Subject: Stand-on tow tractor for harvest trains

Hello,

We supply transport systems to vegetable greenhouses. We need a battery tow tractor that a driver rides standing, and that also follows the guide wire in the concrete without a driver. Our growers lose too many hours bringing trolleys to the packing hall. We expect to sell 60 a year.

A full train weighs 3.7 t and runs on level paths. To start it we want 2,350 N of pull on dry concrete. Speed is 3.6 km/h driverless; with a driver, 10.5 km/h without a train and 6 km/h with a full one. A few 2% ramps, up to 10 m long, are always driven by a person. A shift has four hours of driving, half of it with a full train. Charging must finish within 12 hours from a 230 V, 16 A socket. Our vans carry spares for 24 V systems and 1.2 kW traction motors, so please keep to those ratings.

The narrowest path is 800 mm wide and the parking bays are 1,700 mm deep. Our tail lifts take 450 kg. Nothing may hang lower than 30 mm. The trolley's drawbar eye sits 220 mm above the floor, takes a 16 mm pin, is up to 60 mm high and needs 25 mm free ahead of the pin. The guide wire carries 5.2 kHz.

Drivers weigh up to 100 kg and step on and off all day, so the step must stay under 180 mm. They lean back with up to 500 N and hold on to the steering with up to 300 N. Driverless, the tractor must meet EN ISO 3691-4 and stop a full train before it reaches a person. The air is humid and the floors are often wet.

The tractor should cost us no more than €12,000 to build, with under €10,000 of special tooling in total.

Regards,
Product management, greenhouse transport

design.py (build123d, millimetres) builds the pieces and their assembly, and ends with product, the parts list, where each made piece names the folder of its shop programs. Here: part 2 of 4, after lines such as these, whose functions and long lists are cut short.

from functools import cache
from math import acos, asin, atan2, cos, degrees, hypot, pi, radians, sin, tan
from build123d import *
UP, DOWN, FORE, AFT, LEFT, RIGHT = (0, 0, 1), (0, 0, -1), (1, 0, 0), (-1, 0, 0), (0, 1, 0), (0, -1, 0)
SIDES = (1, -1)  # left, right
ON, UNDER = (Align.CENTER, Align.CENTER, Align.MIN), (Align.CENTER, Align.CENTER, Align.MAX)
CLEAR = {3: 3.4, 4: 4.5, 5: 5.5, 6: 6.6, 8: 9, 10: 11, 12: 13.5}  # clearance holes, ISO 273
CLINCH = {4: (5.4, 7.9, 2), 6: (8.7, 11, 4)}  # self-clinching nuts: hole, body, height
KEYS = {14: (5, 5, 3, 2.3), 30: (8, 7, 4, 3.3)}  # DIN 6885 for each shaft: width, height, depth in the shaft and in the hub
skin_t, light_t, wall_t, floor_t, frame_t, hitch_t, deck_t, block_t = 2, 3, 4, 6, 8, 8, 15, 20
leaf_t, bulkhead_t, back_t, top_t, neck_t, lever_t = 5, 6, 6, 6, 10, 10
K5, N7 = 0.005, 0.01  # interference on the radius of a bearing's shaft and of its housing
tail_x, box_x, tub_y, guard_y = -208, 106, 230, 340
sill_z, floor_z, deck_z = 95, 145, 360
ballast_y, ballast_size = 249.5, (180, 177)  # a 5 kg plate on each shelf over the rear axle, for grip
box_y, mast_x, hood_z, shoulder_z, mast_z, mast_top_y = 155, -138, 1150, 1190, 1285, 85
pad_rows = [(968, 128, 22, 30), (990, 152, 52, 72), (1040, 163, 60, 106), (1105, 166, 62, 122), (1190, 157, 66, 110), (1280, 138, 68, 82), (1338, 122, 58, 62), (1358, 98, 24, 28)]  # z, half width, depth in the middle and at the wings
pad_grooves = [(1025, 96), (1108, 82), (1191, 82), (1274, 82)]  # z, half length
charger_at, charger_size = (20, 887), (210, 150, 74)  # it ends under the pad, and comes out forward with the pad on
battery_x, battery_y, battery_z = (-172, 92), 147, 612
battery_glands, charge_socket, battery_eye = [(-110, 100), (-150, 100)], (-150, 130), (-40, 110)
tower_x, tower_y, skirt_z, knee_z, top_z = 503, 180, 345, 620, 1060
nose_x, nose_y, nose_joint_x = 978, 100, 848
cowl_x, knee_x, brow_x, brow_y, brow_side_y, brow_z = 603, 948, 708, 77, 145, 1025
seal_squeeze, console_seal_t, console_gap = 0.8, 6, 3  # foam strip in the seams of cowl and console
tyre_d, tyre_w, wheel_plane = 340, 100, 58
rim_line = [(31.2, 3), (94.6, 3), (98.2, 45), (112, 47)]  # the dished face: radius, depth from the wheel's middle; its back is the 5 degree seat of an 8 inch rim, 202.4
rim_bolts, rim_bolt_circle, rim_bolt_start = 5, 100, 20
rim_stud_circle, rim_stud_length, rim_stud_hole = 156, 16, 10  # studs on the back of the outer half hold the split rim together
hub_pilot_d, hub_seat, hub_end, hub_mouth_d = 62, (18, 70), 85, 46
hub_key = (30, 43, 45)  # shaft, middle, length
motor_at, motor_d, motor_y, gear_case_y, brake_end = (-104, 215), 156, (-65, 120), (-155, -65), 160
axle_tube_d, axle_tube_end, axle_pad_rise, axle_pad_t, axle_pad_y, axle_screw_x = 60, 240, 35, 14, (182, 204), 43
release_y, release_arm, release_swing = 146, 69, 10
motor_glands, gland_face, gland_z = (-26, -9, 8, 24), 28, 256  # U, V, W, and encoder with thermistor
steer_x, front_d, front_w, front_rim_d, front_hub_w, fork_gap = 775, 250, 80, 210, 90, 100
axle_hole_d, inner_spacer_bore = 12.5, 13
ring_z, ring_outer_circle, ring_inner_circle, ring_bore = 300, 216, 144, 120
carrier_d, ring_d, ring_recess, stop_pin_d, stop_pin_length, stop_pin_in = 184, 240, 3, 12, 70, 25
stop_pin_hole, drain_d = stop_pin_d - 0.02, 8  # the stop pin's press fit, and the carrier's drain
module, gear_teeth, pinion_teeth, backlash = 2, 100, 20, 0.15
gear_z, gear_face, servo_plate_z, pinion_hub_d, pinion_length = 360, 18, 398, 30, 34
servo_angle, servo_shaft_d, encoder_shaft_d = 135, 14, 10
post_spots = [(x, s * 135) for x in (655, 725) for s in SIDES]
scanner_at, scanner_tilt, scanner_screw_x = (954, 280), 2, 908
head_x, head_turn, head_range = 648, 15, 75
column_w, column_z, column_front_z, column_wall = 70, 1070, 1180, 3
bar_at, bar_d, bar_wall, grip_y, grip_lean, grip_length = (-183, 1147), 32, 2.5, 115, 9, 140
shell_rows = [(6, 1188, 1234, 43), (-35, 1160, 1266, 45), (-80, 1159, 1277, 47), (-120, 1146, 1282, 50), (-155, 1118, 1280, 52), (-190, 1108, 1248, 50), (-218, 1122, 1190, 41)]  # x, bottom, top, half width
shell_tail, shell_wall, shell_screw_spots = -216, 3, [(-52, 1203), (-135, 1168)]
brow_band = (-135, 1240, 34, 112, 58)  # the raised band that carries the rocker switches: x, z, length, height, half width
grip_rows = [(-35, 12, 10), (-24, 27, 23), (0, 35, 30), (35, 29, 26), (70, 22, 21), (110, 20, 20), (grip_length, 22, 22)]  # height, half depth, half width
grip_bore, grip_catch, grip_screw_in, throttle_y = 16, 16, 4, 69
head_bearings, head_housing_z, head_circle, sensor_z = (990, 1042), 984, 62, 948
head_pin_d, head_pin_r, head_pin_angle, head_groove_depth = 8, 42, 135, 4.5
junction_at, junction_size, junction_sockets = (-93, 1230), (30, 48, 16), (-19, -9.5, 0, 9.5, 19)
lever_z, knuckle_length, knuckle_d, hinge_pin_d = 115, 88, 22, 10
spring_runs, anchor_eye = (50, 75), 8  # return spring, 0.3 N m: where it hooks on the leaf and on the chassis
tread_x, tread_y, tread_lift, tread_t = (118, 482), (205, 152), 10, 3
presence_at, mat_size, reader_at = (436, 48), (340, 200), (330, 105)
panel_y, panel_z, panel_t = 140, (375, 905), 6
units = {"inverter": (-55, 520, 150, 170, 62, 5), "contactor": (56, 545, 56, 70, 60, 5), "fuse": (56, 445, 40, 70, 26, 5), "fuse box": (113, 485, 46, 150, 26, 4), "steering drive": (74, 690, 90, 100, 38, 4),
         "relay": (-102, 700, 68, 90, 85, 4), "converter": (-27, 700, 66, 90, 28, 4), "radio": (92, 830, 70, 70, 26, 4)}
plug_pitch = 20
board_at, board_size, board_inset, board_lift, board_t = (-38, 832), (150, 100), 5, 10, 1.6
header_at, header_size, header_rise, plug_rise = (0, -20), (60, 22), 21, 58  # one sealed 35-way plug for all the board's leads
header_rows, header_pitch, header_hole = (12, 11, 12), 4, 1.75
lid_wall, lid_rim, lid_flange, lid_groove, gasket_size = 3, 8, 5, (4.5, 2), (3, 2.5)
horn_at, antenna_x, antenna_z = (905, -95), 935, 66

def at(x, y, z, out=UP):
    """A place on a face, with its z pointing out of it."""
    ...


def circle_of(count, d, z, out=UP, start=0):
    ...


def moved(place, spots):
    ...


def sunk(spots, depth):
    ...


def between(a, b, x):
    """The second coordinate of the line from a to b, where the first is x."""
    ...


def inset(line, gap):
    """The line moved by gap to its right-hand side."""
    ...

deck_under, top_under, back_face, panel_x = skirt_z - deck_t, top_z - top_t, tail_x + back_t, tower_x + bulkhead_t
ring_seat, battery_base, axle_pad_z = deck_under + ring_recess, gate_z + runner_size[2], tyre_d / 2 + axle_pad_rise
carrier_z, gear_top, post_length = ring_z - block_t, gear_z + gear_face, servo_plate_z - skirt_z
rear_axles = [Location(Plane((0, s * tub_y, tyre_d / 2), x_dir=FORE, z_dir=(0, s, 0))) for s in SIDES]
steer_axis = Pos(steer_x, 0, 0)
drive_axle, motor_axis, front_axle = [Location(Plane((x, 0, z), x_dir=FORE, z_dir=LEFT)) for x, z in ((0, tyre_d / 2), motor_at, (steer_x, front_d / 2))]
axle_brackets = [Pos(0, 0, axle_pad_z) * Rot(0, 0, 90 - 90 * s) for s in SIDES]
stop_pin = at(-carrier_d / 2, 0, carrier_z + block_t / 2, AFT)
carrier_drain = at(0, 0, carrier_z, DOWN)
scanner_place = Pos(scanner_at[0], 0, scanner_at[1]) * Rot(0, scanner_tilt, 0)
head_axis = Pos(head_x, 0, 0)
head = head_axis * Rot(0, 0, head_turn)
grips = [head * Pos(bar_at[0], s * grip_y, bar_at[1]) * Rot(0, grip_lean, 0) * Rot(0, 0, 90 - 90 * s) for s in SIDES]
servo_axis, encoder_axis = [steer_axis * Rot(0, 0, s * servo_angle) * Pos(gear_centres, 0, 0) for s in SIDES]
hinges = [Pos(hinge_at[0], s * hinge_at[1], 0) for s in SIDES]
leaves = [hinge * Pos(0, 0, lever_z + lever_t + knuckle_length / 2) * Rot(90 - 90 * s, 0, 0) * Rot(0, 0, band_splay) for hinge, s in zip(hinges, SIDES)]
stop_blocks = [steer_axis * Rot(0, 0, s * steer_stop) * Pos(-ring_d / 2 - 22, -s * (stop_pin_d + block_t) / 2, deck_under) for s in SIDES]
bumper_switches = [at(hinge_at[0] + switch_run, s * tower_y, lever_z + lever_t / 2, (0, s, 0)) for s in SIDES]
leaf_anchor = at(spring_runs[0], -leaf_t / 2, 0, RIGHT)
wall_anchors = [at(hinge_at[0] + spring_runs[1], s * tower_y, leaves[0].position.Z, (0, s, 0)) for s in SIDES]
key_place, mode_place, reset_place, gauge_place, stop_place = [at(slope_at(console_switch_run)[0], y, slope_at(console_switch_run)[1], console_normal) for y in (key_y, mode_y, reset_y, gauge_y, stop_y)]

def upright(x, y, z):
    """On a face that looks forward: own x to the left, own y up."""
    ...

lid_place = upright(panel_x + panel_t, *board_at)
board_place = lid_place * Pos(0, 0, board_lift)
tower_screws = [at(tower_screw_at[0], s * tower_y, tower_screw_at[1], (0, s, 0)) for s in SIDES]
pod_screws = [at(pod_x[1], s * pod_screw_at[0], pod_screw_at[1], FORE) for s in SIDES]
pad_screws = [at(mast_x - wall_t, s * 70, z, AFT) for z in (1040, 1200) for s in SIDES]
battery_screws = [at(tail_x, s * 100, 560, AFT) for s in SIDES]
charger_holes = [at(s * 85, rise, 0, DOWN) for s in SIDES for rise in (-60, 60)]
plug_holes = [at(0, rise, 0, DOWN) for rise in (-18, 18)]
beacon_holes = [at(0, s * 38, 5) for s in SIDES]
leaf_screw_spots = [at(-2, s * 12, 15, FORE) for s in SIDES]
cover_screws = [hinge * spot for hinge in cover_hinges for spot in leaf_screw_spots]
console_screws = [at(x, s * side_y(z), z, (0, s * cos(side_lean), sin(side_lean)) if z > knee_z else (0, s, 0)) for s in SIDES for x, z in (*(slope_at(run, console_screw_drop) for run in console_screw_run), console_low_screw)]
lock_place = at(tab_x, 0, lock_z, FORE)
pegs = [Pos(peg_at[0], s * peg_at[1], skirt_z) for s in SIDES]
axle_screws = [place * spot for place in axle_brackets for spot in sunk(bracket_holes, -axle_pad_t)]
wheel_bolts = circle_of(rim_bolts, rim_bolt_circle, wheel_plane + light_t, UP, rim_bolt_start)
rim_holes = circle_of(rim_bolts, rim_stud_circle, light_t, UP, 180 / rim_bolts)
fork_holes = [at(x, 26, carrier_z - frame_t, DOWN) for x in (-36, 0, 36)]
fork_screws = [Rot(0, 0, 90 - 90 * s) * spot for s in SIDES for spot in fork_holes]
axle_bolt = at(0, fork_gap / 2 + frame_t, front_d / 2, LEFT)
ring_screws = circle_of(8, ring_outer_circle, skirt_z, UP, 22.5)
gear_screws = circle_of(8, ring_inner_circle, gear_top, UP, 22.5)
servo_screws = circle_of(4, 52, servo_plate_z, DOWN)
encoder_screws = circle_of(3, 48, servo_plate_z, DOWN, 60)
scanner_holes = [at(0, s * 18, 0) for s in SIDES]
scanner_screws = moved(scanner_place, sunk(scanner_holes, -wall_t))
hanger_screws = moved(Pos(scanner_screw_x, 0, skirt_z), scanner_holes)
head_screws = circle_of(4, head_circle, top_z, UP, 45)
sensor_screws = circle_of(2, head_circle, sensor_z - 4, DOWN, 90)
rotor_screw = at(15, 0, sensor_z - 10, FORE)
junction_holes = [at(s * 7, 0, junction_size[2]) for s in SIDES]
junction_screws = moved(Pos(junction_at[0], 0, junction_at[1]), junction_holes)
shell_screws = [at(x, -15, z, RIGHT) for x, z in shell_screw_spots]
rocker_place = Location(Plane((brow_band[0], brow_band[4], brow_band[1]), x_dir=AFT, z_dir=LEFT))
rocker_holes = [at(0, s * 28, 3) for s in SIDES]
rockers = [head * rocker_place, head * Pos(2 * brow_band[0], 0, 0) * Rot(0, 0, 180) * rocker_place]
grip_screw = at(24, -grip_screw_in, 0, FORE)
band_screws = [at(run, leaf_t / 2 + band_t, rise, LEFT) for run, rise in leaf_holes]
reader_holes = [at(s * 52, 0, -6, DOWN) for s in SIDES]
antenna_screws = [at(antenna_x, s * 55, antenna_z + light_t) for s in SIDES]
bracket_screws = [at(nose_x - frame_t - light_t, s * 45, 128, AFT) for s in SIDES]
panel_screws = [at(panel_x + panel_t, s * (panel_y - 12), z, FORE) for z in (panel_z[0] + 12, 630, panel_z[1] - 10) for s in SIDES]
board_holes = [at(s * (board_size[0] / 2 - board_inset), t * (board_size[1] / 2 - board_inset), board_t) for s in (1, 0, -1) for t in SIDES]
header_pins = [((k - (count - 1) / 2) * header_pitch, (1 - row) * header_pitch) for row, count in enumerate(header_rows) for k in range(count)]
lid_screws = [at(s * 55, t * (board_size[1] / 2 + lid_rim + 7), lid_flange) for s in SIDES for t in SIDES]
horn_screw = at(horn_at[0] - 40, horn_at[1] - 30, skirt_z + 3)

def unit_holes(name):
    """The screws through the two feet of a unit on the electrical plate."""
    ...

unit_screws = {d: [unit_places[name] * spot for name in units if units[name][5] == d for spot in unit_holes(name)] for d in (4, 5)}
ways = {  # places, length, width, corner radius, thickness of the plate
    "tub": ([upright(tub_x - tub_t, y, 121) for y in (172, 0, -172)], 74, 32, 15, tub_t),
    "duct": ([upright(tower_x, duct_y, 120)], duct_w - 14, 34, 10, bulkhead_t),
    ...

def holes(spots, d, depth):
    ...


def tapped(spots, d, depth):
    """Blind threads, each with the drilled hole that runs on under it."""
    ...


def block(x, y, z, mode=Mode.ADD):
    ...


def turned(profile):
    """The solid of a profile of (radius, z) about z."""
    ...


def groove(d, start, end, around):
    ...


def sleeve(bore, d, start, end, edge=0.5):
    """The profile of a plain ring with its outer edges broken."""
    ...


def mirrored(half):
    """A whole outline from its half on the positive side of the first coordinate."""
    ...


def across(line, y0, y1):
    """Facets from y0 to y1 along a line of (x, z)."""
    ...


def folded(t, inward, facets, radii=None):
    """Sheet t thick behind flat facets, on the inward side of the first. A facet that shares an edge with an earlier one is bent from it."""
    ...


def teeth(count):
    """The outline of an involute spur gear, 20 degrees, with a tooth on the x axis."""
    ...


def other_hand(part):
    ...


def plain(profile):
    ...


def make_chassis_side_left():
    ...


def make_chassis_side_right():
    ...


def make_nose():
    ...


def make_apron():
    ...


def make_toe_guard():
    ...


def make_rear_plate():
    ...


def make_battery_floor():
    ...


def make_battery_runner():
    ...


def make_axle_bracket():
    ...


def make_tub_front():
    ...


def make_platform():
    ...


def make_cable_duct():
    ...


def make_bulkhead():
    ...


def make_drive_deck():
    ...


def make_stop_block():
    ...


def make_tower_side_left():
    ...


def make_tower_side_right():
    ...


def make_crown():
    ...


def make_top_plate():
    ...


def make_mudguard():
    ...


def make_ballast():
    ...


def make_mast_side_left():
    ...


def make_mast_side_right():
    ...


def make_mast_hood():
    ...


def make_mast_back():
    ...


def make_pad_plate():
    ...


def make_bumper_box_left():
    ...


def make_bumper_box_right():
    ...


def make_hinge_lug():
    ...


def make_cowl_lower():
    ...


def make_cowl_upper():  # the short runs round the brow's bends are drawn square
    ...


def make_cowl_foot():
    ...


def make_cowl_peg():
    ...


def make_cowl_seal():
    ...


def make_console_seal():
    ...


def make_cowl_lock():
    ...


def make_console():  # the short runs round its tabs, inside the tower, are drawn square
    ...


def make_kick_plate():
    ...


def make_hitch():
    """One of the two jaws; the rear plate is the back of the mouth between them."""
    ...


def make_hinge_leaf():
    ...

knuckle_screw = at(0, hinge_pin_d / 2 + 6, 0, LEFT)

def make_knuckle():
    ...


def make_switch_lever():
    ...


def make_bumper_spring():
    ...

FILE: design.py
def make_spring_anchor():
    with BuildPart() as anchor:
        add(nut(0, 8, 3))
        Cylinder(2.5, leaf_t - 0.5, align=UNDER)
        with BuildSketch(Plane.YZ):
            with Locations((0, 2)):
                RectangleRounded(8.4, anchor_eye + 1, 1, align=(Align.CENTER, Align.MIN))
            with Locations((0, anchor_eye - 0.5)):
                Circle(2, mode=Mode.SUBTRACT)
        extrude(amount=1, both=True)
    return anchor.part


def make_hinge_pin():  # ISO 2341 A
    return plain([(0, -120), (4, -120), (hinge_pin_d / 2 - 0.03, -118), (hinge_pin_d / 2 - 0.03, 0), (9, 0), (9, 3), (8, 4), (0, 4)])


# Rear wheels

hub_face, hub_bore = wheel_plane - light_t, hub_key[0]
hub_profile = [(hub_bore / 2 + 0.5, hub_seat[0]), (27, hub_seat[0]), (28, hub_seat[0] + 1), (28, hub_face - 12), (63, hub_face - 12), (64, hub_face - 11), (64, hub_face - 1), (63, hub_face), (hub_pilot_d / 2, hub_face), (hub_pilot_d / 2, hub_end - 1), (hub_pilot_d / 2 - 1, hub_end),
               (hub_mouth_d / 2 + 0.5, hub_end), (hub_mouth_d / 2, hub_end - 0.5), (hub_mouth_d / 2, hub_seat[1]), (hub_bore / 2, hub_seat[1]), (hub_bore / 2, hub_seat[0] + 0.5)]
hub_cap_profile = [(20.5, hub_end - 6), (hub_mouth_d / 2 - 0.5, hub_end - 6), (hub_mouth_d / 2 + 0.04, hub_end - 5), (hub_mouth_d / 2 + 0.04, hub_end), (24.5, hub_end), (24.5, hub_end + 5), (20, hub_end + 9), (0, hub_end + 9), (0, hub_end + 6.5), (17, hub_end + 6.5), (20.5, hub_end + 3)]


def keyway(d, start, end):
    """The groove for a key in a hub's bore."""
    width, _, _, depth = KEYS[d]
    block((0, d / 2 + depth), (-width / 2, width / 2), (start, end), Mode.SUBTRACT)


def key_bar(d, middle, length, under=0.02):
    """A round-ended key's seat in a shaft along z, or with nothing under size the key."""
    width, height, depth, _ = KEYS[d]
    bar = Solid.extrude(SlotOverall(length, width - under, rotation=90, mode=Mode.PRIVATE).face(), Vector(0, 0, height))
    return upright(d / 2 - depth, 0, middle) * bar


def make_rear_hub():
    with BuildPart() as hub:
        add(turned(hub_profile))
        keyway(hub_bore, *hub_seat)
        holes(sunk(wheel_bolts, 2 * light_t), 12, 12)
    return hub.part


def make_hub_cap():
    return plain(hub_cap_profile)


def rim_face(gap=0):
    """The rim's section line, gap under its dished face, with its two bends."""
    with BuildLine(Plane.XZ, mode=Mode.PRIVATE) as line:
        FilletPolyline(*inset(rim_line, gap), radius=(6 + gap, 9 - gap))
    return line.wire()


@cache
def make_outer_rim_half():
    front, back = rim_face(), rim_face(light_t)
    with BuildPart() as rim:
        revolve(Face(Wire([*front.edges(), *back.edges(), *(Edge.make_line(front @ end, back @ end) for end in (0, 1))])), Axis.Z)
        holes(circle_of(rim_bolts, rim_bolt_circle, light_t), CLEAR[12], light_t)
    return rim.part


def make_inner_rim_half():
    with BuildPart() as rim:
        add(make_outer_rim_half())
        holes(rim_holes, rim_stud_hole, light_t)
    return rim.part


def make_rim_stud():  # ISO 13918 PT
    return plain([(0, 0), (4.5, 0), (4.5, 1), (4, 1), (4, rim_stud_length - 1), (3, rim_stud_length), (0, rim_stud_length)])


def make_rear_tyre():
    _, heel, toe, lip = inset(rim_line, light_t)
    seat = between(heel[::-1], toe[::-1], 8)
    half = [(seat, 0), (seat, 8), toe, lip, (lip[0] + 2, tyre_w / 2 - 1), (128, tyre_w / 2), (130, tyre_w / 2 - 1.5), (146, tyre_w / 2 - 1.5), (148, tyre_w / 2), (tyre_d / 2 - 4, tyre_w / 2 - 3), (tyre_d / 2, 10), (tyre_d / 2, 0)]
    with BuildPart() as tyre:
        with BuildSketch(Plane.XZ) as section:
            Polygon(*(half[1:-1] + [(r, -z) for r, z in half[-2:0:-1]])[::-1], align=None)
            fillet(section.vertices().filter_by(lambda corner: abs(corner.X - tyre_d / 2 + 4) < 0.1), 14)
            fillet(section.vertices().filter_by(lambda corner: abs(corner.X - toe[0]) < 0.1), 6)
            with Locations(*[(tyre_d / 2, z) for z in (-20, 20)]):
                Rectangle(12, 4, mode=Mode.SUBTRACT)  # tread grooves
        revolve(axis=Axis.Z)
    return tyre.part


# Front fork. Nothing in it is welded; with the fork turned across, one bolt frees the wheel

front_seat = front_hub_w / 2 - 14  # 6204
carrier_profile = [(0, carrier_z), (carrier_d / 2 - 1, carrier_z), (carrier_d / 2, carrier_z + 1), (carrier_d / 2, ring_z - 1), (carrier_d / 2 - 1, ring_z), (ring_bore / 2 - 0.03, ring_z), (ring_bore / 2 - 0.03, ring_z + 3), (ring_bore / 2 - 1, ring_z + 4), (0, ring_z + 4)]
inner_spacer_profile = sleeve(inner_spacer_bore, 26, -front_seat, front_seat, 0.3)
axle_bush_profile = [(axle_hole_d / 2, front_seat + 1), (9.5, front_seat + 1), (9.99, front_seat + 2), (9.99, front_hub_w / 2), (13, front_hub_w / 2), (13, fork_gap / 2 - 0.5), (12.5, fork_gap / 2), (axle_hole_d / 2, fork_gap / 2)]


def make_carrier_plate():
    with BuildPart() as plate:
        add(turned(carrier_profile))
        holes(sunk(gear_screws, gear_top - ring_z), 8, block_t)
        holes(sunk(fork_screws, frame_t), 10, block_t + 4)
        add(stop_pin * turned([(0, 0), (0, -stop_pin_in - 6.5), (stop_pin_hole / 2, -stop_pin_in - 3), (stop_pin_hole / 2, 0)]), mode=Mode.SUBTRACT)
        holes([carrier_drain], drain_d, block_t + 4)  # what drips through the cowl's vents into the gear runs out between the fork cheeks
    return plate.part


def make_fork_cheek():
    face, axle = fork_gap / 2 + frame_t, front_d / 2
    cheek = mirrored([(60, carrier_z), (60, carrier_z - 40), (28, axle - 14), (15, axle - 27)])
    with BuildPart() as fork:
        add(folded(frame_t, RIGHT, [[(x, face, z) for x, z in cheek], *across([(-60, carrier_z), (60, carrier_z)], 4, face)]))
        holes(fork_holes, CLEAR[10], frame_t)
        holes([axle_bolt], axle_hole_d, frame_t)
    return fork.part


def make_inner_spacer():
    return plain(inner_spacer_profile)


def make_axle_bush():
    return plain(axle_bush_profile)


# Steering

gear_seat, gear_tip, pinion_tip = ring_z + 30, module * (gear_teeth + 2) / 2, module * (pinion_teeth + 2) / 2
gear_profile = [(54, gear_seat - 4), (ring_bore / 2 - 0.7, gear_seat - 4), (ring_bore / 2 - 0.03, gear_seat - 3.3), (ring_bore / 2 - 0.03, gear_seat), (84, gear_seat), (84, gear_z), (gear_tip, gear_z), (gear_tip, gear_top), (57, gear_top), (54, gear_top - 3)]
pinion_z = gear_z - 1
pinion_top = pinion_z + gear_face + 2
pinion_screw_z = pinion_top + 7
pinion_screw_hole = at(0, pinion_hub_d / 2, pinion_screw_z, LEFT)
post_profile = sleeve(CLEAR[8], 20, 0, post_length)
pinion_turn = 180 / pinion_teeth - servo_angle % (360 / gear_teeth) * gear_teeth / pinion_teeth  # puts its teeth into the gear's gaps


def pinion_profile(bore):
    return [(bore / 2, pinion_z), (pinion_tip, pinion_z), (pinion_tip, pinion_top), (pinion_hub_d / 2, pinion_top), (pinion_hub_d / 2, pinion_z + pinion_length - 0.5), (pinion_hub_d / 2 - 0.5, pinion_z + pinion_length), (bore / 2 + 0.5, pinion_z + pinion_length), (bore / 2, pinion_z + pinion_length - 0.5)]


def cut_teeth(count, start, end):
    gaps = Face(Wire.make_circle(module * (count + 4) / 2), [teeth(count).outer_wire()])
    add(Pos(0, 0, start) * Solid.extrude(gaps, Vector(0, 0, end - start)), mode=Mode.SUBTRACT)


def make_steering_gear():
    with BuildPart() as gear:
        add(turned(gear_profile))
        holes(gear_screws, CLEAR[8], gear_top - gear_seat)
        cut_teeth(gear_teeth, gear_z, gear_top)
    return gear.part


def pinion(bore, keyed):
    with BuildPart() as wheel:
        add(turned(pinion_profile(bore)))
        cut_teeth(pinion_teeth, pinion_z, pinion_top)
        holes([pinion_screw_hole], 5, pinion_hub_d / 2)
        if keyed:
            keyway(bore, pinion_z, pinion_z + pinion_length)
    return wheel.part


def make_steering_pinion():
    return pinion(servo_shaft_d, True)


def make_encoder_pinion():
    return pinion(encoder_shaft_d, False)


def make_post():
    return plain(post_profile)


def make_servo_plate():
    with BuildPart() as plate:
        with BuildSketch(Plane.XY.offset(servo_plate_z)):
            with Locations((690, 0)):
                RectangleRounded(104, 302, 12)
            with Locations((steer_x, 0)):
                Circle(62, mode=Mode.SUBTRACT)
            with Locations(*post_spots):
                SlotOverall(12, CLEAR[8], mode=Mode.SUBTRACT)  # for setting the backlash
        extrude(amount=hitch_t)
        for axis, screws, pilot, d in ((servo_axis, servo_screws, 32.3, 5), (encoder_axis, encoder_screws, 30.3, 4)):
            holes([axis * at(0, 0, servo_plate_z, DOWN)], pilot, hitch_t)
            holes(moved(axis, screws), CLEAR[d], hitch_t)
    return plate.part


# Steering head

column_foot = column_z - hitch_t
head_shaft_profile = [(6, 926), (9.5, 926), (9.99, 926.5), (9.99, sensor_z + 2), (11, sensor_z + 2), (12, sensor_z + 3), (12, head_housing_z - 4), (12.5 + K5, head_housing_z - 3), (12.5 + K5, top_under), (15.5, top_under), (15.5, column_foot), (14, column_foot), (14, column_z - 2.5), (13.5, column_z - 2), (6, column_z - 2)]
head_shaft_relief = (21.8, head_housing_z - 7, head_housing_z - 4)
head_housing_profile = [(20, head_housing_z), (37, head_housing_z), (38, head_housing_z + 1), (38, top_under - 1), (37, top_under), (24, top_under), (23.5 - N7, top_under - 0.5), (23.5 - N7, head_bearings[0]), (20, head_bearings[0])]
head_spacer_profile = sleeve(40, 46.8, head_bearings[0] + 12, head_bearings[1], 0.3)
sensor_post_profile = sleeve(CLEAR[4], 10, sensor_z, head_housing_z)
grip_cap_profile = [(0, -12), (grip_bore / 2 - 1, -12), (grip_bore / 2 - 0.1, -10), (grip_bore / 2 - 0.1, 0), (21, 0), (21, 2), (19, 4), (0, 4)]
head_pin = Rot(0, 0, head_pin_angle) * Pos(head_pin_r, 0, column_z)
column_top = at(0, 0, column_front_z + column_w / 2, (1, 0, 1))
column_cable_hole, column_cable_d = at(-column_w / 2, 17, 1222, AFT), 14


def make_head_shaft():
    with BuildPart() as shaft:
        add(turned(head_shaft_profile))
        groove(*head_shaft_relief, 24)
    return shaft.part


def make_shaft_liner():
    return plain(sleeve(8, 12.3, sensor_z - 26, column_z + 4))


def make_head_housing():
    with BuildPart() as housing:
        add(turned(head_housing_profile))
        tapped(sunk(head_screws, top_t), 5, 12)
        tapped(sunk(sensor_screws, head_housing_z - sensor_z + 4), 4, 12)
    return housing.part


def make_head_spacer():
    return plain(head_spacer_profile)


def make_sensor_post():
    return plain(sensor_post_profile)


def make_damper_washer():  # cut from acetal and from steel
    with BuildPart() as washer:
        Cylinder(25, light_t, align=UNDER)
        Hole(12.75)
    return washer.part


def make_column_foot():
    with BuildPart() as foot:
        with BuildSketch(Plane.XY.offset(column_foot)):
            RectangleRounded(column_w + 4, column_w + 4, 8)
        extrude(amount=hitch_t)
        holes([at(0, 0, column_z)], 28.3, hitch_t)
        holes([head_pin], head_pin_d, hitch_t)
    return foot.part


def make_column():
    with BuildPart() as column:
        with BuildSketch(Plane.XY.offset(column_z)):
            RectangleRounded(column_w, column_w, 2 * column_wall)
            RectangleRounded(column_w - 2 * column_wall, column_w - 2 * column_wall, column_wall, mode=Mode.SUBTRACT)
        extrude(amount=column_front_z + column_w - column_z)
        split(bisect_by=Plane(column_top), keep=Keep.BOTTOM)
        holes([column_cable_hole], column_cable_d, column_wall)
    return column.part


def make_column_cap():
    with BuildPart() as cap:
        with BuildSketch():
            RectangleRounded(96, column_w - 2, 6)
        extrude(amount=light_t)
    return cap.part


def make_neck():
    root = -column_w / 2
    with BuildPart() as neck:
        with BuildSketch(Plane.XZ):
            Polygon((root, 1172), (root, junction_at[1]), (-110, junction_at[1]), (bar_at[0] - 12, bar_at[1] + 22), (bar_at[0] + 12, bar_at[1] - 22), (-125, 1155), (-85, 1172), align=None)
            with Locations(bar_at):
                Circle(26)
                Circle(bar_d / 2 + 0.15, mode=Mode.SUBTRACT)
        extrude(amount=neck_t / 2, both=True)
        holes(shell_screws, CLEAR[5], 30)
        tapped(sunk(junction_screws, junction_size[2]), 3, 10)
    return neck.part


bar_half = grip_y + 12
bar_holes = [Pos(0, s * grip_y, 0) * Rot(0, grip_lean, 0) * Rot(0, 0, 90 - 90 * s) * grip_screw for s in SIDES]
bar_cable_holes = [Rot(0, grip_lean, 0) * at(0, y, bar_d / 2) for y in (-grip_y - 4, -throttle_y, -25, 25, throttle_y)]


def make_cross_tube():
    with BuildPart() as tube:
        Cylinder(bar_d / 2, 2 * bar_half, rotation=(90, 0, 0))
        Cylinder(bar_d / 2 - bar_wall, 2 * bar_half, rotation=(90, 0, 0), mode=Mode.SUBTRACT)
        holes(bar_holes, CLEAR[5], 48)
        holes(bar_cable_holes, 10, 8)
    return tube.part


def head_body(wall):
    """The head's outer body, or with a wall the room inside it. Its tail is cut square, where the skin still meets it at a blunt angle."""
    sections = []
    for k, (x, low, top, half) in enumerate(shell_rows):
        x += wall * ((k == len(shell_rows) - 1) - (k == 0))
        rise = wall * (1.6 if k in (0, 1, 5, 6) else 1.2)
        outline = Wire.make_rect(2 * (half - wall), top - low - 2 * rise)
        outline = outline.fillet_2d(min(24, (top - low) / 3.5) - wall, outline.vertices())
        sections.append(upright(x, 0, (low + top) / 2) * outline)
    return Solid.make_loft(sections).split(Plane.YZ.offset(shell_tail + wall))


@cache
def make_head_shell_left():
    x, z, length, height, half = brow_band
    outside, room = head_body(0), head_body(shell_wall)
    with BuildPart() as shell:
        add(outside)
        with BuildSketch(Plane.YZ.offset(x - length / 2)):
            with Locations((0, z)):
                RectangleRounded(2 * half, height, 20)
        extrude(amount=length)
        add(room, mode=Mode.SUBTRACT)
        for spot in shell_screws:
            add(Solid.make_cylinder(9, 60, Plane((spot.position.X, neck_t / 2, spot.position.Z), z_dir=LEFT)) & head_body(shell_wall / 2))
        split(bisect_by=Plane.XZ.offset(-0.1), keep=Keep.BOTTOM)
        gap = column_w / 2 + 0.6
        add(Solid.extrude(Face(Wire.make_polygon([(gap, -gap, column_z), (gap, -gap, column_front_z + 5), (-gap, -gap, column_front_z + 5 + 2 * gap), (-gap, -gap, column_z)])), Vector(0, 2 * gap, 0)), mode=Mode.SUBTRACT)
        holes([at(bar_at[0], 70, bar_at[1], LEFT)], bar_d + 0.8, 70)
        holes([at(u, 70, v, LEFT) for u, v in shell_screw_spots], CLEAR[5], 70)
        holes([at(u, 70, v, LEFT) for u, v in shell_screw_spots], 13, 55)
        with Locations(rocker_place):
            Box(15, 41, 20, align=UNDER, mode=Mode.SUBTRACT)
        holes(sunk(moved(rocker_place, rocker_holes), 3), 2.2, 9)
    return shell.part


def make_head_shell_right():
    return other_hand(make_head_shell_left())


def make_grip():
    with BuildPart() as grip:
        for height, depth, width in grip_rows:
            with BuildSketch(Plane.XY.offset(height)):
                Ellipse(depth, width)
        loft()
        with Locations(at(0, -33, 0, LEFT)):
            Cylinder(22.5, 30, align=ON)
        holes([at(0, -33, 0, RIGHT)], bar_d + 0.4, 33 + bar_half - grip_y + 0.5)
        holes([at(0, 0, grip_length)], grip_bore, grip_length)
        holes([at(0, 0, grip_length - grip_catch)], grip_bore + 2, 6)  # for the barbs of the switch
        holes([grip_screw], CLEAR[5], 48)
        holes(sunk([grip_screw, Rot(0, 180, 0) * grip_screw], -15), 13, 15)
    return grip.part


def make_grip_cap():
    return plain(grip_cap_profile)


# Carriers of the electrics

def make_electrical_plate():
    with BuildPart() as plate:
        with BuildSketch(Plane.YZ.offset(panel_x)):
            with Locations((0, sum(panel_z) / 2)):
                RectangleRounded(2 * panel_y, panel_z[1] - panel_z[0], 8)
        extrude(amount=panel_t)
        holes(panel_screws, CLEAR[6], panel_t)
        for d, spots in unit_screws.items():
            holes(sunk(spots, 3), d, panel_t)
        holes(sunk(moved(board_place, board_holes), board_t + board_lift), 3, panel_t)
        holes(sunk(moved(lid_place, lid_screws), lid_flange), 4, panel_t)
    return plate.part


def make_vehicle_board():
    with BuildPart() as board:
        Box(*board_size, board_t, align=ON)
        holes(board_holes, 3.2, board_t)
        holes([Pos(*header_at) * at(*pin, board_t) for pin in header_pins], header_hole, board_t)
    return board.part


def round_board(gap, mode=Mode.ADD):
    """The board's outline, larger by gap all round."""
    RectangleRounded(board_size[0] + 2 * gap, board_size[1] + 2 * gap, gap, mode=mode)


lid_room, lid_height, gasket_line = 2, board_lift + board_t + header_rise, 2 + lid_rim / 2


def make_board_cover():
    with BuildPart() as cover:
        with BuildSketch():
            round_board(lid_room + lid_rim)
            with Locations(*[Pos(spot.position.X, spot.position.Y) * Pos(0, -0.05 * spot.position.Y) for spot in lid_screws]):
                SlotOverall(18, 12, rotation=90)
        extrude(amount=lid_flange)
        with BuildSketch():
            round_board(lid_room + lid_wall)
        extrude(amount=lid_height + lid_wall)
        with BuildSketch():
            round_board(lid_room)
        extrude(amount=lid_height, mode=Mode.SUBTRACT)
        with BuildSketch():
            round_board(gasket_line + lid_groove[0] / 2)
            round_board(gasket_line - lid_groove[0] / 2, Mode.SUBTRACT)
        extrude(amount=lid_groove[1], mode=Mode.SUBTRACT)
        with Locations((*header_at, lid_height)):
            Box(header_size[0] + 2, header_size[1] + 2, lid_wall, align=ON, mode=Mode.SUBTRACT)  # the header's flange seals round this window
        holes(lid_screws, CLEAR[4], lid_flange)
    return cover.part


def make_board_gasket():
    with BuildPart() as gasket:  # squeezed by a fifth
        with BuildSketch():
            round_board(gasket_line + gasket_size[0] / 2)
            round_board(gasket_line - gasket_size[0] / 2, Mode.SUBTRACT)
        extrude(amount=gasket_size[1])
    return gasket.part


def make_scanner_bracket():
    rear, front = [(p.X, p.Z) for p in ((scanner_place * Pos(x, 0, wall_t)).position for x in (-28, 12))]
    with BuildPart() as bracket:
        add(folded(wall_t, DOWN, across([(scanner_screw_x - 11, deck_under), (rear[0], deck_under), rear, front], -30, 30)))
        holes(sunk(hanger_screws, deck_t), 5, wall_t)
        holes(scanner_screws, CLEAR[5], wall_t)
    return bracket.part


def make_antenna_bracket():
    wall = nose_x - frame_t
    with BuildPart() as bracket:
        add(folded(light_t, UP, across([(antenna_x - 14, antenna_z), (wall - 16, antenna_z), (wall, sill_z + 10), (wall, 145)], -70, 70)))
        holes(antenna_screws, CLEAR[5], light_t)
        holes(bracket_screws, CLEAR[5], light_t)
    return bracket.part


# Bought parts: standard ones

def socket_screw(d, length, head, key):
    """head: its profile from under the rim up to the crown."""
    with BuildPart() as screw:
        add(turned([(0, -length), (d / 2 - 0.12 * d, -length), (d / 2, 0.12 * d - length), *head, (0, head[-1][1])]))
        with BuildSketch(Plane.XY.offset(head[-1][1])):
            RegularPolygon(key / 2, 6, major_radius=False)
        extrude(amount=-0.45 * d, mode=Mode.SUBTRACT)
    return screw.part


@cache
def cap_screw(d, length):  # ISO 4762
    r, key = {3: (2.75, 2.5), 4: (3.5, 3), 5: (4.25, 4), 6: (5, 5), 8: (6.5, 6), 10: (8, 8), 12: (9, 10)}[d]
    return socket_screw(d, length, [(d / 2, 0), (r, 0), (r, 0.9 * d), (r - 0.1 * d, d)], key)


@cache
def button_screw(d, length):  # ISO 7380
    r, key = {4: (3.8, 2.5), 5: (4.75, 3), 6: (5.25, 4), 8: (7, 5)}[d]
    return socket_screw(d, length, [(d / 2, 0), (r, 0), (r, 0.08 * d), (0.8 * r, 0.33 * d), (0.5 * r, 0.55 * d)], key)


@cache
def countersunk_screw(d, length):  # ISO 10642
    return socket_screw(d, length, [(d / 2, -0.62 * d), (1.12 * d, 0)], 0.6 * d)


@cache
def set_screw(d, length):  # ISO 4026
    return socket_screw(d, length, [(d / 2, 0)], d / 2)


@cache
def tapping_screw():
    return plain([(0, -9.5), (1.45, -7.5), (1.45, 0), (2.8, 0), (2.8, 1.4), (1.6, 2.4), (0, 2.4)])


@cache
def nut(d, flats, height, collar=0):
    with BuildPart() as piece:
        with BuildSketch():
            RegularPolygon(flats / 2, 6, major_radius=False)
        extrude(amount=height)
        add(turned([(0, 0), (flats / 2, 0), (0.6 * flats, 0.08 * flats), (0.6 * flats, height - 0.08 * flats), (flats / 2, height), (0, height)]), mode=Mode.INTERSECT)
        if collar:
            Cylinder(0.45 * flats, height + collar, align=ON)
        if d:
            Hole(d / 2)
    return piece.part


@cache
def hex_bolt(d, length, flats, height):  # ISO 4017
    with BuildPart() as bolt:
        add(nut(0, flats, height))
        Cylinder(d / 2, length, align=UNDER)
    return bolt.part


@cache
def ring(bore, d, width):
    return plain([(bore / 2, 0), (d / 2, 0), (d / 2, width), (bore / 2, width)])


def bearing(bore, d, width):
    """The inner and the outer ring of a sealed ball bearing."""
    split_d = bore + 0.32 * (d - bore)
    return ring(bore, split_d, width), ring(split_d + 0.6, d, width)


@cache
def clinch_nut(d):
    hole, body, height = CLINCH[d]
    return plain([(d / 2, -0.9), (hole / 2, -0.9), (hole / 2, 0), (body / 2, 0), (body / 2, height), (d / 2, height)])


@cache
def slotted_nut():  # GUK M20 x 1
    with BuildPart() as piece:
        add(turned(sleeve(20, 32, 0, 9.6)))
        with PolarLocations(16, 4):
            Box(4, 4, 20, mode=Mode.SUBTRACT)
    return piece.part


def make_key(d, middle, length):
    bar = key_bar(d, middle, length, 0)
    with BuildPart() as key:
        add(bar)
    return key.part


# Bought parts: the drive and the steering

tyre_rib = [(front_rim_d / 2 + rise, z) for rise, z in ((0, -10), (2, -10), (2, 10), (0, 10))]  # the tread is cast round it


def make_front_wheel():
    r, end = front_rim_d / 2, front_hub_w / 2
    half = [(20, front_seat), (23.5 - N7, front_seat), (23.5 - N7, end - 0.5), (24, end), (33, end), (36, 6), (r - 12, 5), (r - 8, front_w / 2), (r, front_w / 2)]
    return plain([*((u, -z) for u, z in half), *tyre_rib, *half[::-1]])

def make_front_tyre():
    half = front_w / 2
    return plain([(front_rim_d / 2, -half), (front_d / 2 - 8, -half), (front_d / 2 - 2, 4 - half), (front_d / 2, 10 - half), (front_d / 2, half - 10), (front_d / 2 - 2, half - 4), (front_d / 2 - 8, half), (front_rim_d / 2, half), *tyre_rib[::-1]])


shaft_root, shaft_collar_d = -90, 38


def make_transaxle():
    """Gear case with its differential, the axle tubes and their pads, in the axle's frame, where y points down."""
    pinion = Vector(motor_at[0], tyre_d / 2 - motor_at[1])
    with BuildPart() as case:
        with BuildSketch(Plane.XY.offset(gear_case_y[0])):
            SlotCenterPoint(pinion / 2, pinion, motor_d + 2)
        extrude(amount=gear_case_y[1] - gear_case_y[0])
        chamfer(case.faces().sort_by(Axis.Z)[0].edges(), 8)
        Cylinder(axle_tube_d / 2, 2 * axle_tube_end)
        for s in SIDES:
            block((-axle_screw_x - 12, axle_screw_x + 12), (-axle_pad_rise, axle_pad_t - axle_pad_rise), (s * (axle_pad_y[0] - 12), s * (axle_pad_y[1] + 12)))
            holes([at(0, 0, s * axle_tube_end, (0, 0, s))], shaft_collar_d + 0.4, axle_tube_end - tub_y - shaft_root + 0.2)
        holes(moved(drive_axle.inverse(), axle_screws), CLEAR[10], axle_pad_t)
    return case.part


def make_half_shaft():
    seat, (start, end), r = key_bar(*hub_key), hub_seat, hub_bore / 2 - 0.01
    with BuildPart() as shaft:
        add(turned([(0, shaft_root), (shaft_collar_d / 2, shaft_root), (shaft_collar_d / 2, start), (r, start), (r, end - 3), (r - 1, end - 2), (10, end - 2), (10, hub_end - 1), (9, hub_end), (0, hub_end)]))
        add(seat, mode=Mode.SUBTRACT)
    return shaft.part


def make_traction_motor():
    (start, end), r, face, rise = motor_y, motor_d / 2, gland_face - motor_at[0], motor_at[1] - gland_z
    with BuildPart() as motor:
        add(turned([(0, start), (r, start), (r, start + 12), (r - 12, start + 12), (r - 12, end - 14), (r - 4, end - 14), (r - 4, end - 3), (r - 7, end), (0, end)]))
        with Locations((0, 0, start + 12)), PolarLocations(r - 7, 24):
            Box(14, 3, end - start - 26, align=ON)  # cooling fins
        block((30, face - 10), (rise - 24, rise + 24), (-42, 40))  # closed terminal box
        with Locations(*[at(face, rise, y, FORE) for y in motor_glands]):
            Cylinder(7.5, 10, align=UNDER)
    return motor.part


def make_brake_magnet():
    start = motor_y[1]
    with BuildPart() as magnet:
        add(turned([(0, start), (51, start), (51, start + 12), (49, start + 12), (49, start + 13), (51, start + 13), (51, brake_end - 1), (50, brake_end), (0, brake_end)]))
        holes([at(0, s * 51, release_y, (0, s, 0)) for s in SIDES], 8.2, 8)
    return magnet.part


def make_brake_lever():
    with BuildPart() as yoke:  # it latches in the released position, and its switch then bars driving
        block((-release_arm, 8), (-7, 7), (-56, 56))
        block((10 - release_arm, 8), (-7, 7), (-51.2, 51.2), Mode.SUBTRACT)
        with Locations(*[at(0, 0, s * 52, (0, 0, s)) for s in SIDES]):
            Cylinder(4, 8, align=UNDER)
        holes([at(-release_arm, 0, 0, AFT)], 8, 10)
    return yoke.part


def make_release_handle():
    return plain([(0, -9), (4, -9), (4, 0), (5, 0), (5, 46), (9, 50), (10, 70), (7, 75), (0, 76)])


def sensor_rotor(bore, d, start, end, screw):
    with BuildPart() as rotor:
        add(turned(sleeve(bore, d, start, end)))
        holes(sunk([screw], -1), 3, d / 2)
    return rotor.part


def make_slewing_outer():
    with BuildPart() as race:
        add(turned(sleeve(184.6, ring_d, ring_z + 3, ring_seat, 1)))
        holes(sunk(ring_screws, skirt_z - ring_seat), 10, 30)
    return race.part


def make_slewing_inner():
    with BuildPart() as race:
        add(turned(sleeve(ring_bore, 184, ring_z, gear_seat, 1)))
        holes(sunk(gear_screws, gear_top - gear_seat), CLEAR[8], 30)
    return race.part


servo_face = servo_plate_z + hitch_t
servo_key = (servo_shaft_d, gear_z + 15, 22)


def make_servo():
    with BuildPart() as servo:
        add(turned([(7.3, servo_face - 4), (16, servo_face - 4), (16, servo_face), (31, servo_face), (31, servo_face + 72), (38, servo_face + 74), (38, servo_face + 178), (30, servo_face + 182), (30, servo_face + 204), (0, servo_face + 204), (0, servo_face + 20), (7.3, servo_face + 20)]))
        block((20, 50), (-16, 16), (servo_face + 140, servo_face + 172))  # plug
        holes(sunk(servo_screws, hitch_t), 5, 12)
    return servo.part


def make_servo_shaft():
    seat = key_bar(*servo_key)
    with BuildPart() as shaft:
        add(turned(sleeve(0, servo_shaft_d - 0.02, gear_z, servo_face + 19.7)))
        add(seat, mode=Mode.SUBTRACT)
    return shaft.part


def make_steering_encoder():
    with BuildPart() as case:
        add(turned([(5.3, servo_face - 4), (15, servo_face - 4), (15, servo_face), (29, servo_face), (29, servo_face + 50), (26, servo_face + 53), (8, servo_face + 53), (8, servo_face + 68), (0, servo_face + 68), (0, servo_face + 15), (5.3, servo_face + 15)]))
        holes(sunk(encoder_screws, hitch_t), 4, 10)
    return case.part


def make_encoder_shaft():
    with BuildPart() as shaft:
        add(turned(sleeve(0, encoder_shaft_d - 0.02, gear_z + 10, servo_face + 14.7)))
        block((-5, 5), (4, 6), (gear_z, servo_plate_z - 4), Mode.SUBTRACT)  # flat for the set screw
    return shaft.part


def make_head_sensor():
    with BuildPart() as case:
        with BuildSketch(Plane.XY.offset(sensor_z - 4)):
            SlotOverall(head_circle + 12, 14, rotation=90)
        extrude(amount=4)
        add(turned(sleeve(0, 52, sensor_z - 18, sensor_z, 1)))
        holes([at(0, 0, sensor_z)], 30.6, 18)
        holes(sensor_screws, CLEAR[4], 4)
        holes([Rot(0, 0, head_turn) * rotor_screw * Pos(0, 0, 12)], 4, 13)  # for the key
    return case.part


def make_head_sensor_rotor():
    return sensor_rotor(20, 30, sensor_z - 17, sensor_z - 1, rotor_screw)


# Bought parts: electrics and fittings

def make_battery():  # eight prismatic cells 174 x 42 x 207 under their management unit, in a closed steel tray
    rear, front = battery_x
    with BuildPart() as battery:
        block(battery_x, (-battery_y, battery_y), (battery_base, battery_z))
        chamfer(battery.edges().filter_by(Axis.Y).group_by(Axis.Z)[-1].sort_by(Axis.X)[-1], 12)
        block((front - 30, front), (-60, 60), (battery_z - 80, battery_z - 25), Mode.SUBTRACT)
        with Locations(at(front - 7, 0, battery_z - 52, LEFT)):
            Cylinder(6, 120)  # the handle that it is drawn out by
        with Locations(*[at(battery_eye[0], s * battery_eye[1], battery_z + 16, LEFT) for s in SIDES]):
            Torus(14, 4)  # lifting eyes
        with Locations(*[(x, y, battery_z) for x, y in (*battery_glands, charge_socket)]):
            Cylinder(11, 5, align=ON)
        with Locations(*sunk(battery_screws, back_t)):
            Cylinder(14, rear - back_face, align=UNDER)
        holes(sunk(battery_screws, back_t), 8, 16)
    return battery.part


def make_charger_base():
    width, height, depth = charger_size
    with BuildPart() as base:
        with BuildSketch():
            RectangleRounded(width, height, 8)
        extrude(amount=depth - 22)
        block((-width / 2 + 4, width / 2 - 4), (-height / 2, 24 - height / 2), (0, depth))
        block((-42, 42), (-height / 2, height / 2), (0, depth))
        block((-32, 32), (-28, 58), (depth - 4, depth), Mode.SUBTRACT)
        holes(charger_holes, 5, 12)
    return base.part


def make_charger_cover():
    width, height, depth = charger_size
    with BuildPart() as cover:
        block((43, width / 2 - 2), (25 - height / 2, height / 2 - 4), (depth - 22, depth - 4))
        with Locations(*[(x, 10, depth - 4) for x in range(48, 100, 12)]):
            Box(6, height - 34, 5, align=ON)  # cooling ribs
    return cover.part


def make_charger_display():
    depth = charger_size[2]
    with BuildPart() as display:
        block((-32, 32), (-28, 58), (depth - 4, depth + 1))
        block((-24, 24), (8, 48), (depth, depth + 1), Mode.SUBTRACT)
        with Locations(*[(x, -12, depth) for x in (-18, 0, 18)]):
            Cylinder(5, 3, align=ON)
    return display.part


def make_mains_inlet():  # IEC 60309, 230 V, 16 A
    with BuildPart() as inlet:
        with Locations(Pos(0, 0, 14) * Rot(20, 0, 0)):
            add(turned([(0, 0), (20, 0), (22, 45), (27, 48), (27, 60), (23.5, 62), (23.5, 98), (26, 98), (26, 104), (0, 106)]))
        Box(54, 62, 24, align=ON)
        holes(plug_holes, 5, 12)
    return inlet.part


def make_battery_socket():
    with BuildPart() as socket:
        block((-13, 13), (-28, 30), (0, 62))
        block((-10, 10), (-28, -8), (12, 58), Mode.SUBTRACT)
        holes(plug_holes, 5, 12)
    return socket.part


def make_battery_plug():
    with BuildPart() as plug:
        block((-13, 13), (-82, -28), (8, 62))
        block((-9.9, 9.9), (-28, -8.5), (12.1, 57.9))
    return plug.part


def make_back_pad():
    sections = []
    for z, half, middle, wing in pad_rows:
        side = [(middle, 0.45 * half), ((middle + wing) / 2, 0.7 * half), (wing, 0.88 * half), (0.8 * wing, 0.99 * half), (0.35 * wing, half), (0, 0.9 * half)]
        points = [Vector(x, -y, z) for x, y in side[::-1]] + [Vector(middle, 0, z)] + [Vector(x, y, z) for x, y in side]
        sections.append(Wire([Edge.make_spline(points, parameters=list(range(len(points)))), Edge.make_line(points[-1], points[0])]))
    with BuildPart() as pad:
        add(Solid.make_loft(sections))
        for z, half in pad_grooves:
            depth = next(between((a[0], a[2]), (b[0], b[2]), z) for a, b in zip(pad_rows, pad_rows[1:]) if b[0] > z)
            with BuildSketch(Plane.YZ.offset(depth - 7)):
                with Locations((0, z)):
                    SlotOverall(2 * half - 16, 5)
            extrude(amount=40, taper=-28, mode=Mode.SUBTRACT)
        holes(moved(Pos(-mast_x, 0, 0), sunk(pad_screws, wall_t)), 8, 16)
    return pad.part


def make_beacon_base():
    with BuildPart() as base:
        with BuildSketch():
            SlotOverall(92, 18, rotation=90)
        extrude(amount=5)
        add(turned([(0, 0), (30, 0), (30, 14), (26, 20), (26, 66), (31, 72), (31, 76), (0, 76)]))
        holes(beacon_holes, CLEAR[4], 5)
    return base.part


def make_beacon_lens():
    return plain([(28, 76), (31, 76), (30, 130), (24, 138), (0, 139), (0, 136), (22, 135), (27, 129)])


def make_aerial():
    return plain([(0, -8), (4, -8), (4, 0), (7, 0), (7, 25), (4.5, 35), (3.5, 183), (0, 185)])


def make_scanner():
    with BuildPart() as scanner:
        with BuildSketch():
            RectangleRounded(60, 60, 16)
        extrude(amount=-44)
        add(turned([(0, -78), (20, -78), (26, -44), (0, -44)]))
        holes(scanner_holes, 5, 9)
    return scanner.part


def make_wire_antenna():
    with BuildPart() as antenna:
        Box(28, 180, 24, align=UNDER)
        holes(moved(Pos(-antenna_x, 0, -antenna_z - light_t), antenna_screws), 5, 12)
    return antenna.part


def make_tag_reader():
    with BuildPart() as reader:
        Box(120, 70, 6, align=UNDER)
        Box(84, 70, 36, align=UNDER)
        holes(reader_holes, CLEAR[5], 6)
    return reader.part


def make_presence_mat():
    with BuildPart() as mat:  # it carries the tread plate between the buffers
        with Locations((sum(tread_x) / 2, 0, 0)):
            Box(*mat_size, tread_lift, align=ON)
        with Locations(presence_at):
            Cylinder(5.5, floor_t + 2, align=UNDER)  # the lead's sleeve
    return mat.part


def make_bumper_switch():
    return plain(sleeve(0, 12, -30, 22))


def make_buffer():
    return plain([(0, -8), (3, -8), (3, 0), (12.5, 0), (12.5, tread_lift), (3, tread_lift), (3, 3), (0, 3)])


def make_horn():
    foot = horn_screw.position - Vector(*horn_at, skirt_z)
    with BuildPart() as horn:
        with BuildSketch():
            SlotCenterPoint((foot.X / 2, foot.Y / 2), (foot.X, foot.Y), 18)
        extrude(amount=3)
        add(turned([(0, 0), (22, 0), (22, 16), (35, 22), (35, 30), (14, 36), (0, 36)]))
        holes([at(*foot)], CLEAR[6], 3)
    return horn.part


def make_unit(name, studs=0, plugs=1):
    """An electrical unit on two feet, with its power studs and its rows of coded plugs."""
    width, height, depth = units[name][2:5]
    with BuildPart() as unit:
        Box(width, height + 28, 3, align=ON)
        Box(width, height, depth, align=ON)
        chamfer(unit.faces().sort_by(Axis.Z)[-1].edges(), 3)
        if studs:
            with Locations(*[(x, y, depth) for x, y in stud_spots(name, studs)]):
                Cylinder(8, 8, align=ON)
        for row in range(plugs):
            with Locations((0, height / 2 - 16 - row * plug_pitch, depth)):
                Box(0.6 * width, 16, 10, align=ON)
        holes(unit_holes(name), CLEAR[units[name][5]], 3)
    return unit.part


def stud_spots(name, count):
    width, height = units[name][2:4]
    return [((k - (count - 1) / 2) * width / count, 20 - height / 2) for k in range(count)]


def make_grommet():
    r = column_cable_d / 2
    return plain([(4, -column_wall - 2), (r + 1, -column_wall - 2), (r + 1, -column_wall), (r, -column_wall), (r, 0), (r + 2, 0), (r + 2, 2), (4, 2)])


@cache
def edging(name):
    """Rubber channel, laid round the edge of a cable way."""
    _, length, width, radius, t = ways[name]
    with BuildPart() as strip:
        for z, height, lip in ((-2, 2, 1), (0, t, 0), (t, 2, 1)):
            with BuildSketch(Plane.XY.offset(z)):
                RectangleRounded(length + 2 * lip, width + 2 * lip, radius + lip)
                RectangleRounded(length - 5, width - 5, radius - 2.5, mode=Mode.SUBTRACT)
            extrude(amount=height)
    return strip.part


def make_earth_lug():
    with BuildPart() as lug:
        Cylinder(5, 1, align=ON)
        block((-2.5, 2.5), (0, 9), (0, 1))
        block((-2.5, 2.5), (9, 17), (0, 5))
        Hole(2.65)
    return lug.part


def make_board_header():
    length, width = header_size
    with BuildPart() as header:
        Box(length, width, header_rise + 16, align=ON)
        with BuildSketch(Plane.XY.offset(header_rise)):
            RectangleRounded(length + 17, width + 10, 5)
        extrude(amount=-3)  # the flange, with its seal
        block((3 - length / 2, length / 2 - 3), (3 - width / 2, width / 2 - 3), (header_rise + 2, header_rise + 16), Mode.SUBTRACT)
        with BuildSketch(Plane.YZ):
            Polygon((width / 2, header_rise + 9), (width / 2 + 0.7, header_rise + 9), (width / 2, header_rise + 12), align=None)  # catch
        extrude(amount=4, both=True)
    return header.part


def make_board_plug():
    length, width = header_size
    with BuildPart() as plug:
        block((3.1 - length / 2, length / 2 - 3.1), (3.1 - width / 2, width / 2 - 3.1), (header_rise + 2.5, header_rise + 16))
        block((-length / 2, length / 2), (-width / 2, width / 2), (header_rise + 16, plug_rise))
        with BuildSketch(Plane.YZ):
            latch = [(0.1, 6), (2.3, 6), (2.3, 34), (0, 34), (0, 30), (0.8, 30), (0.8, 8.9), (0.1, 8.9)]
            Polygon(*[(width / 2 + y, header_rise + z) for y, z in latch], align=None)
        extrude(amount=4, both=True)
    return plug.part


def make_head_junction():
    length, width, height = junction_size
    with BuildPart() as junction:
        Box(length - 8, width, height, align=ON)
        with Locations(*[at(-length / 2, y, height / 2, AFT) for y in junction_sockets], at(length / 2, column_cable_hole.position.Y, height / 2, FORE)):
            Cylinder(4.5, 4, align=UNDER)
        holes(junction_holes, CLEAR[3], height)
    return junction.part


def make_standoff():
    with BuildPart() as standoff:
        add(nut(0, 5.5, board_lift))
        Cylinder(1.5, panel_t - 1, align=UNDER)
        holes([at(0, 0, board_lift)], 3, 7)
    return standoff.part


def panel_switch(knob):
    """A 22 mm switch; knob: the profile of what stands on the panel."""
    return [(0, -42), (10, -42), (10, -16), (11, -16), (11, 0), *knob]


def make_key_switch():
    with BuildPart() as switch:
        add(turned(panel_switch([(15, 0), (15, 6), (10, 12), (0, 12)])))
        block((-10, 10), (-2, 2), (12, 36))
    return switch.part


def make_mode_switch():
    with BuildPart() as switch:
        add(turned(panel_switch([(15, 0), (15, 6), (12, 10), (0, 10)])))
        block((-12, 12), (-3, 3), (10, 20))
    return switch.part


def make_reset_button():
    return plain(panel_switch([(15, 0), (15, 9), (14, 10), (11, 10), (11, 8), (0, 8)]))


def make_stop_button():
    return plain(panel_switch([(15, 0), (15, 8), (10, 10), (10, 18), (20, 20), (20, 27), (14, 32), (0, 33)]))


def make_gauge():
    return plain([(0, -40), (26, -40), (26, 0), (29, 0), (28, 5), (24, 5), (24, 3), (0, 3)])


def make_grip_switch():
    r, tip = grip_bore / 2 - 0.1, -grip_catch - 4
    with BuildPart() as switch:
        add(turned([(0, 0), (r - 1.5, 0), (r - 1.5, tip), (r - 0.3, tip), (r + 0.7, -grip_catch - 1), (r + 0.7, -grip_catch - 0.3), (r, -grip_catch - 0.3), (r, 0), (18, 0), (24, 16), (25, 38), (21, 46), (0, 48)]))
        with PolarLocations(0, 2, angular_range=180):
            Box(grip_bore + 4, 3, -tip, align=UNDER, mode=Mode.SUBTRACT)  # four springy legs
    return switch.part


def make_rocker():
    with BuildPart() as rocker:
        with BuildSketch():
            RectangleRounded(22, 68, 5)
        extrude(amount=3)
        Box(14, 40, 12, align=UNDER)
        with Locations((0, 11, 3), (0, -11, 3)):
            Box(16, 19, 4, align=ON)
        holes(rocker_holes, 3.2, 3)
    return rocker.part


throttle_screw = at(0, -bar_d / 2 - 10, 0, RIGHT)


def make_throttle():
    with BuildPart() as throttle:
        add(turned(sleeve(bar_d + 0.2, 56, -12.5, 12.5, 2)))
        with BuildSketch():
            Polygon((22, 14), (58, 34), (56, 42), (8, 25), align=None)
        extrude(amount=10, both=True)
        holes(sunk([throttle_screw], -2), 5, 14)
        block((1.5, 7.5), (bar_d / 2 - 3, bar_d / 2 + 4), (-12.5, 12.5), Mode.SUBTRACT)  # its lead lies in this groove as it slides on
    return throttle.part


def make_cover_hinge(knuckles):
    """One leaf of a torque hinge, standing up from its pin."""
    with BuildPart() as leaf:
        block((-6, -2), (-20, 20), (6.5, 23))
        for start, end in knuckles:
            with Locations(at(0, end, 0, LEFT)):
                Cylinder(5.5, end - start, align=UNDER)
            block((-5.5, -1), (start, end), (0, 8))
        holes(leaf_screw_spots, CLEAR[4], 4)
    return leaf.part


if __name__ == "__main__":
    here = Location()
    mudguard, ballast, stop_block, bumper_lug, cowl_foot = make_mudguard(), make_ballast(), make_stop_block(), make_hinge_lug(), make_cowl_foot()
    axle_bracket, half_shaft, wheel_key, rear_hub, hub_cap, rear_tyre = make_axle_bracket(), make_half_shaft(), make_key(*hub_key), make_rear_hub(), make_hub_cap(), make_rear_tyre()
    outer_rim_half, inner_rim_half, rim_stud = make_outer_rim_half(), make_inner_rim_half(), make_rim_stud()
    fork_cheek, axle_bush, hitch_jaw, runner, cowl_peg, cowl_seal, bumper_spring, spring_anchor = make_fork_cheek(), make_axle_bush(), make_hitch(), make_battery_runner(), make_cowl_peg(), make_cowl_seal(), make_bumper_spring(), make_spring_anchor()
    hinge_leaf, knuckle, switch_lever, hinge_pin, bumper_switch = make_hinge_leaf(), make_knuckle(), make_switch_lever(), make_hinge_pin(), make_bumper_switch()
    post, sensor_post, damper_washer, grip, rocker, throttle, buffer, standoff, charger_cover = make_post(), make_sensor_post(), make_damper_washer(), make_grip(), make_rocker(), make_throttle(), make_buffer(), make_standoff(), make_charger_cover()
    fixed_leaf, swinging_leaf = make_cover_hinge([(-20, -8.2), (8.2, 20)]), make_cover_hinge([(-8, 8)])
    b6204, b6005 = bearing(20, 47, 14), bearing(25, 47, 12)

    front_ends = [front_axle * Rot(90 - 90 * s, 0, 0) for s in SIDES]
    front_seats = sunk(front_ends, -front_seat)
    outer_rims, inner_rims = [[axle * Pos(0, 0, wheel_plane) * Rot(0, 0, rim_bolt_start) * Rot(flip, 0, 0) for axle in rear_axles] for flip in (0, 180)]
    all_wheel_bolts = [axle * spot for axle in rear_axles for spot in wheel_bolts]
    rim_nuts = [place * spot for place in inner_rims for spot in rim_holes]
    all_anchors = [place for wall, leaf in zip(wall_anchors, leaves) for place in (wall, leaf * leaf_anchor)]
    seal_places = [Pos(cowl_x - 1 + seal_squeeze / 2, 0, 0) * Rot(0, 0, 90 - 90 * s) for s in SIDES]
    axle_nut = steer_axis * Rot(0, 0, 180) * axle_bolt
    head_seats = [head_axis * Pos(0, 0, z) for z in head_bearings]
    pinion_axis, encoder_pinion_axis = servo_axis * Rot(0, 0, pinion_turn), encoder_axis * Rot(0, 0, -pinion_turn)
    pinion_screw = pinion_axis * at(0, servo_shaft_d / 2 + 8, pinion_screw_z, LEFT)
    encoder_pinion_screw = encoder_pinion_axis * at(0, 4 + 8, pinion_screw_z, LEFT)
    all_band_screws = [leaf * spot for leaf in leaves for spot in band_screws]
    all_rocker_screws = [place * spot for place in rockers for spot in rocker_holes]
    all_grip_screws, all_grip_nuts = [[place * turn * grip_screw for place in grips] for turn in (here, Rot(0, 180, 0))]
    shell_nuts = [head * at(x, 15, z, LEFT) for x, z in shell_screw_spots]
    hinge_set_screws = [leaf * knuckle_screw for leaf in leaves]
    switch_nuts = [spot * turn for spot in bumper_switches for turn in (here, Pos(0, 0, -frame_t) * Rot(180, 0, 0))]
    panel_nuts = [place * Pos(0, 0, -skin_t) * Rot(180, 0, 0) for place in (key_place, mode_place, reset_place, stop_place, gauge_place)]
    clinch_nuts = [spot * Pos(0, 0, -wall_t - skin_t) * Rot(180, 0, 0) for spot in console_screws]
    cover_nuts = [spot * Pos(0, 0, -4 - skin_t) * Rot(180, 0, 0) for spot in cover_screws]
    standoffs = sunk(moved(board_place, board_holes), board_t + board_lift)
    cable_bushes = sunk(moved(head * Pos(bar_at[0], 0, bar_at[1]), bar_cable_holes), 4.9)
    damper_z = head_housing_z - 2 * light_t  # the two nuts set the wave washer to about 500 N; it is drawn flat

    assembly = Compound(children=[
        here * make_chassis_side_left(),  # Chassis side left-1
        here * make_chassis_side_right(),  # Chassis side right-1
        here * make_nose(),  # Nose-1
        here * make_apron(),  # Apron-1
        here * make_toe_guard(),  # Toe guard-1
        here * make_rear_plate(),  # Rear plate-1
        here * make_battery_floor(),  # Battery floor-1
        here * make_tub_front(),  # Tub front-1
        *[place * axle_bracket for place in axle_brackets],  # Axle bracket
        here * make_platform(),  # Platform-1
        here * make_cable_duct(),  # Cable duct-1
        here * make_bulkhead(),  # Bulkhead-1
        here * make_drive_deck(),  # Drive deck-1
        *[place * stop_block for place in stop_blocks],  # Stop block
        here * make_tower_side_left(),  # Tower side left-1
        here * make_tower_side_right(),  # Tower side right-1
        here * make_crown(),  # Crown-1
        lock_place * Pos(0, 0, -skin_t - wall_t - 6.5) * nut(8, 14, 6.5),  # Lock nut-1
        here * make_top_plate(),  # Top plate-1
        *[Pos(0, y, 0) * mudguard for y in (tub_y, -guard_y)],  # Mudguard
        *[Pos(0, s * ballast_y, deck_z) * ballast for s in SIDES],  # Ballast
        here * make_mast_side_left(),  # Mast side left-1
        here * make_mast_side_right(),  # Mast side right-1
        here * make_mast_hood(),  # Mast hood-1
        here * make_mast_back(),  # Mast back-1
        here * make_pad_plate(),  # Pad plate-1
        here * make_bumper_box_left(),  # Bumper box left-1
        here * make_bumper_box_right(),  # Bumper box right-1
        *[hinge * Pos(0, 0, lever_z) * Rot(0, 0, 90 - 90 * s) * bumper_lug for hinge, s in zip(hinges, SIDES)],  # Hinge lug

        here * make_cowl_lower(),  # Cowl lower-1
        here * make_cowl_upper(),  # Cowl upper-1
        *[place * cowl_foot for place in pegs],  # Cowl foot
        *[place * cowl_peg for place in pegs],  # Cowl peg
        *[place * cowl_seal for place in seal_places],  # Cowl seal
        here * make_console_seal(),  # Console seal-1
        *[place * button_screw(6, 8) for place in tower_screws + pod_screws],  # Side screw
        lock_place * make_cowl_lock(),  # Cowl lock-1
        here * make_console(),  # Console-1
        *[place * clinch_nut(6) for place in clinch_nuts],  # Console nut
        *[place * button_screw(6, 12) for place in console_screws],  # Console screw
        here * make_kick_plate(),  # Kick plate-1
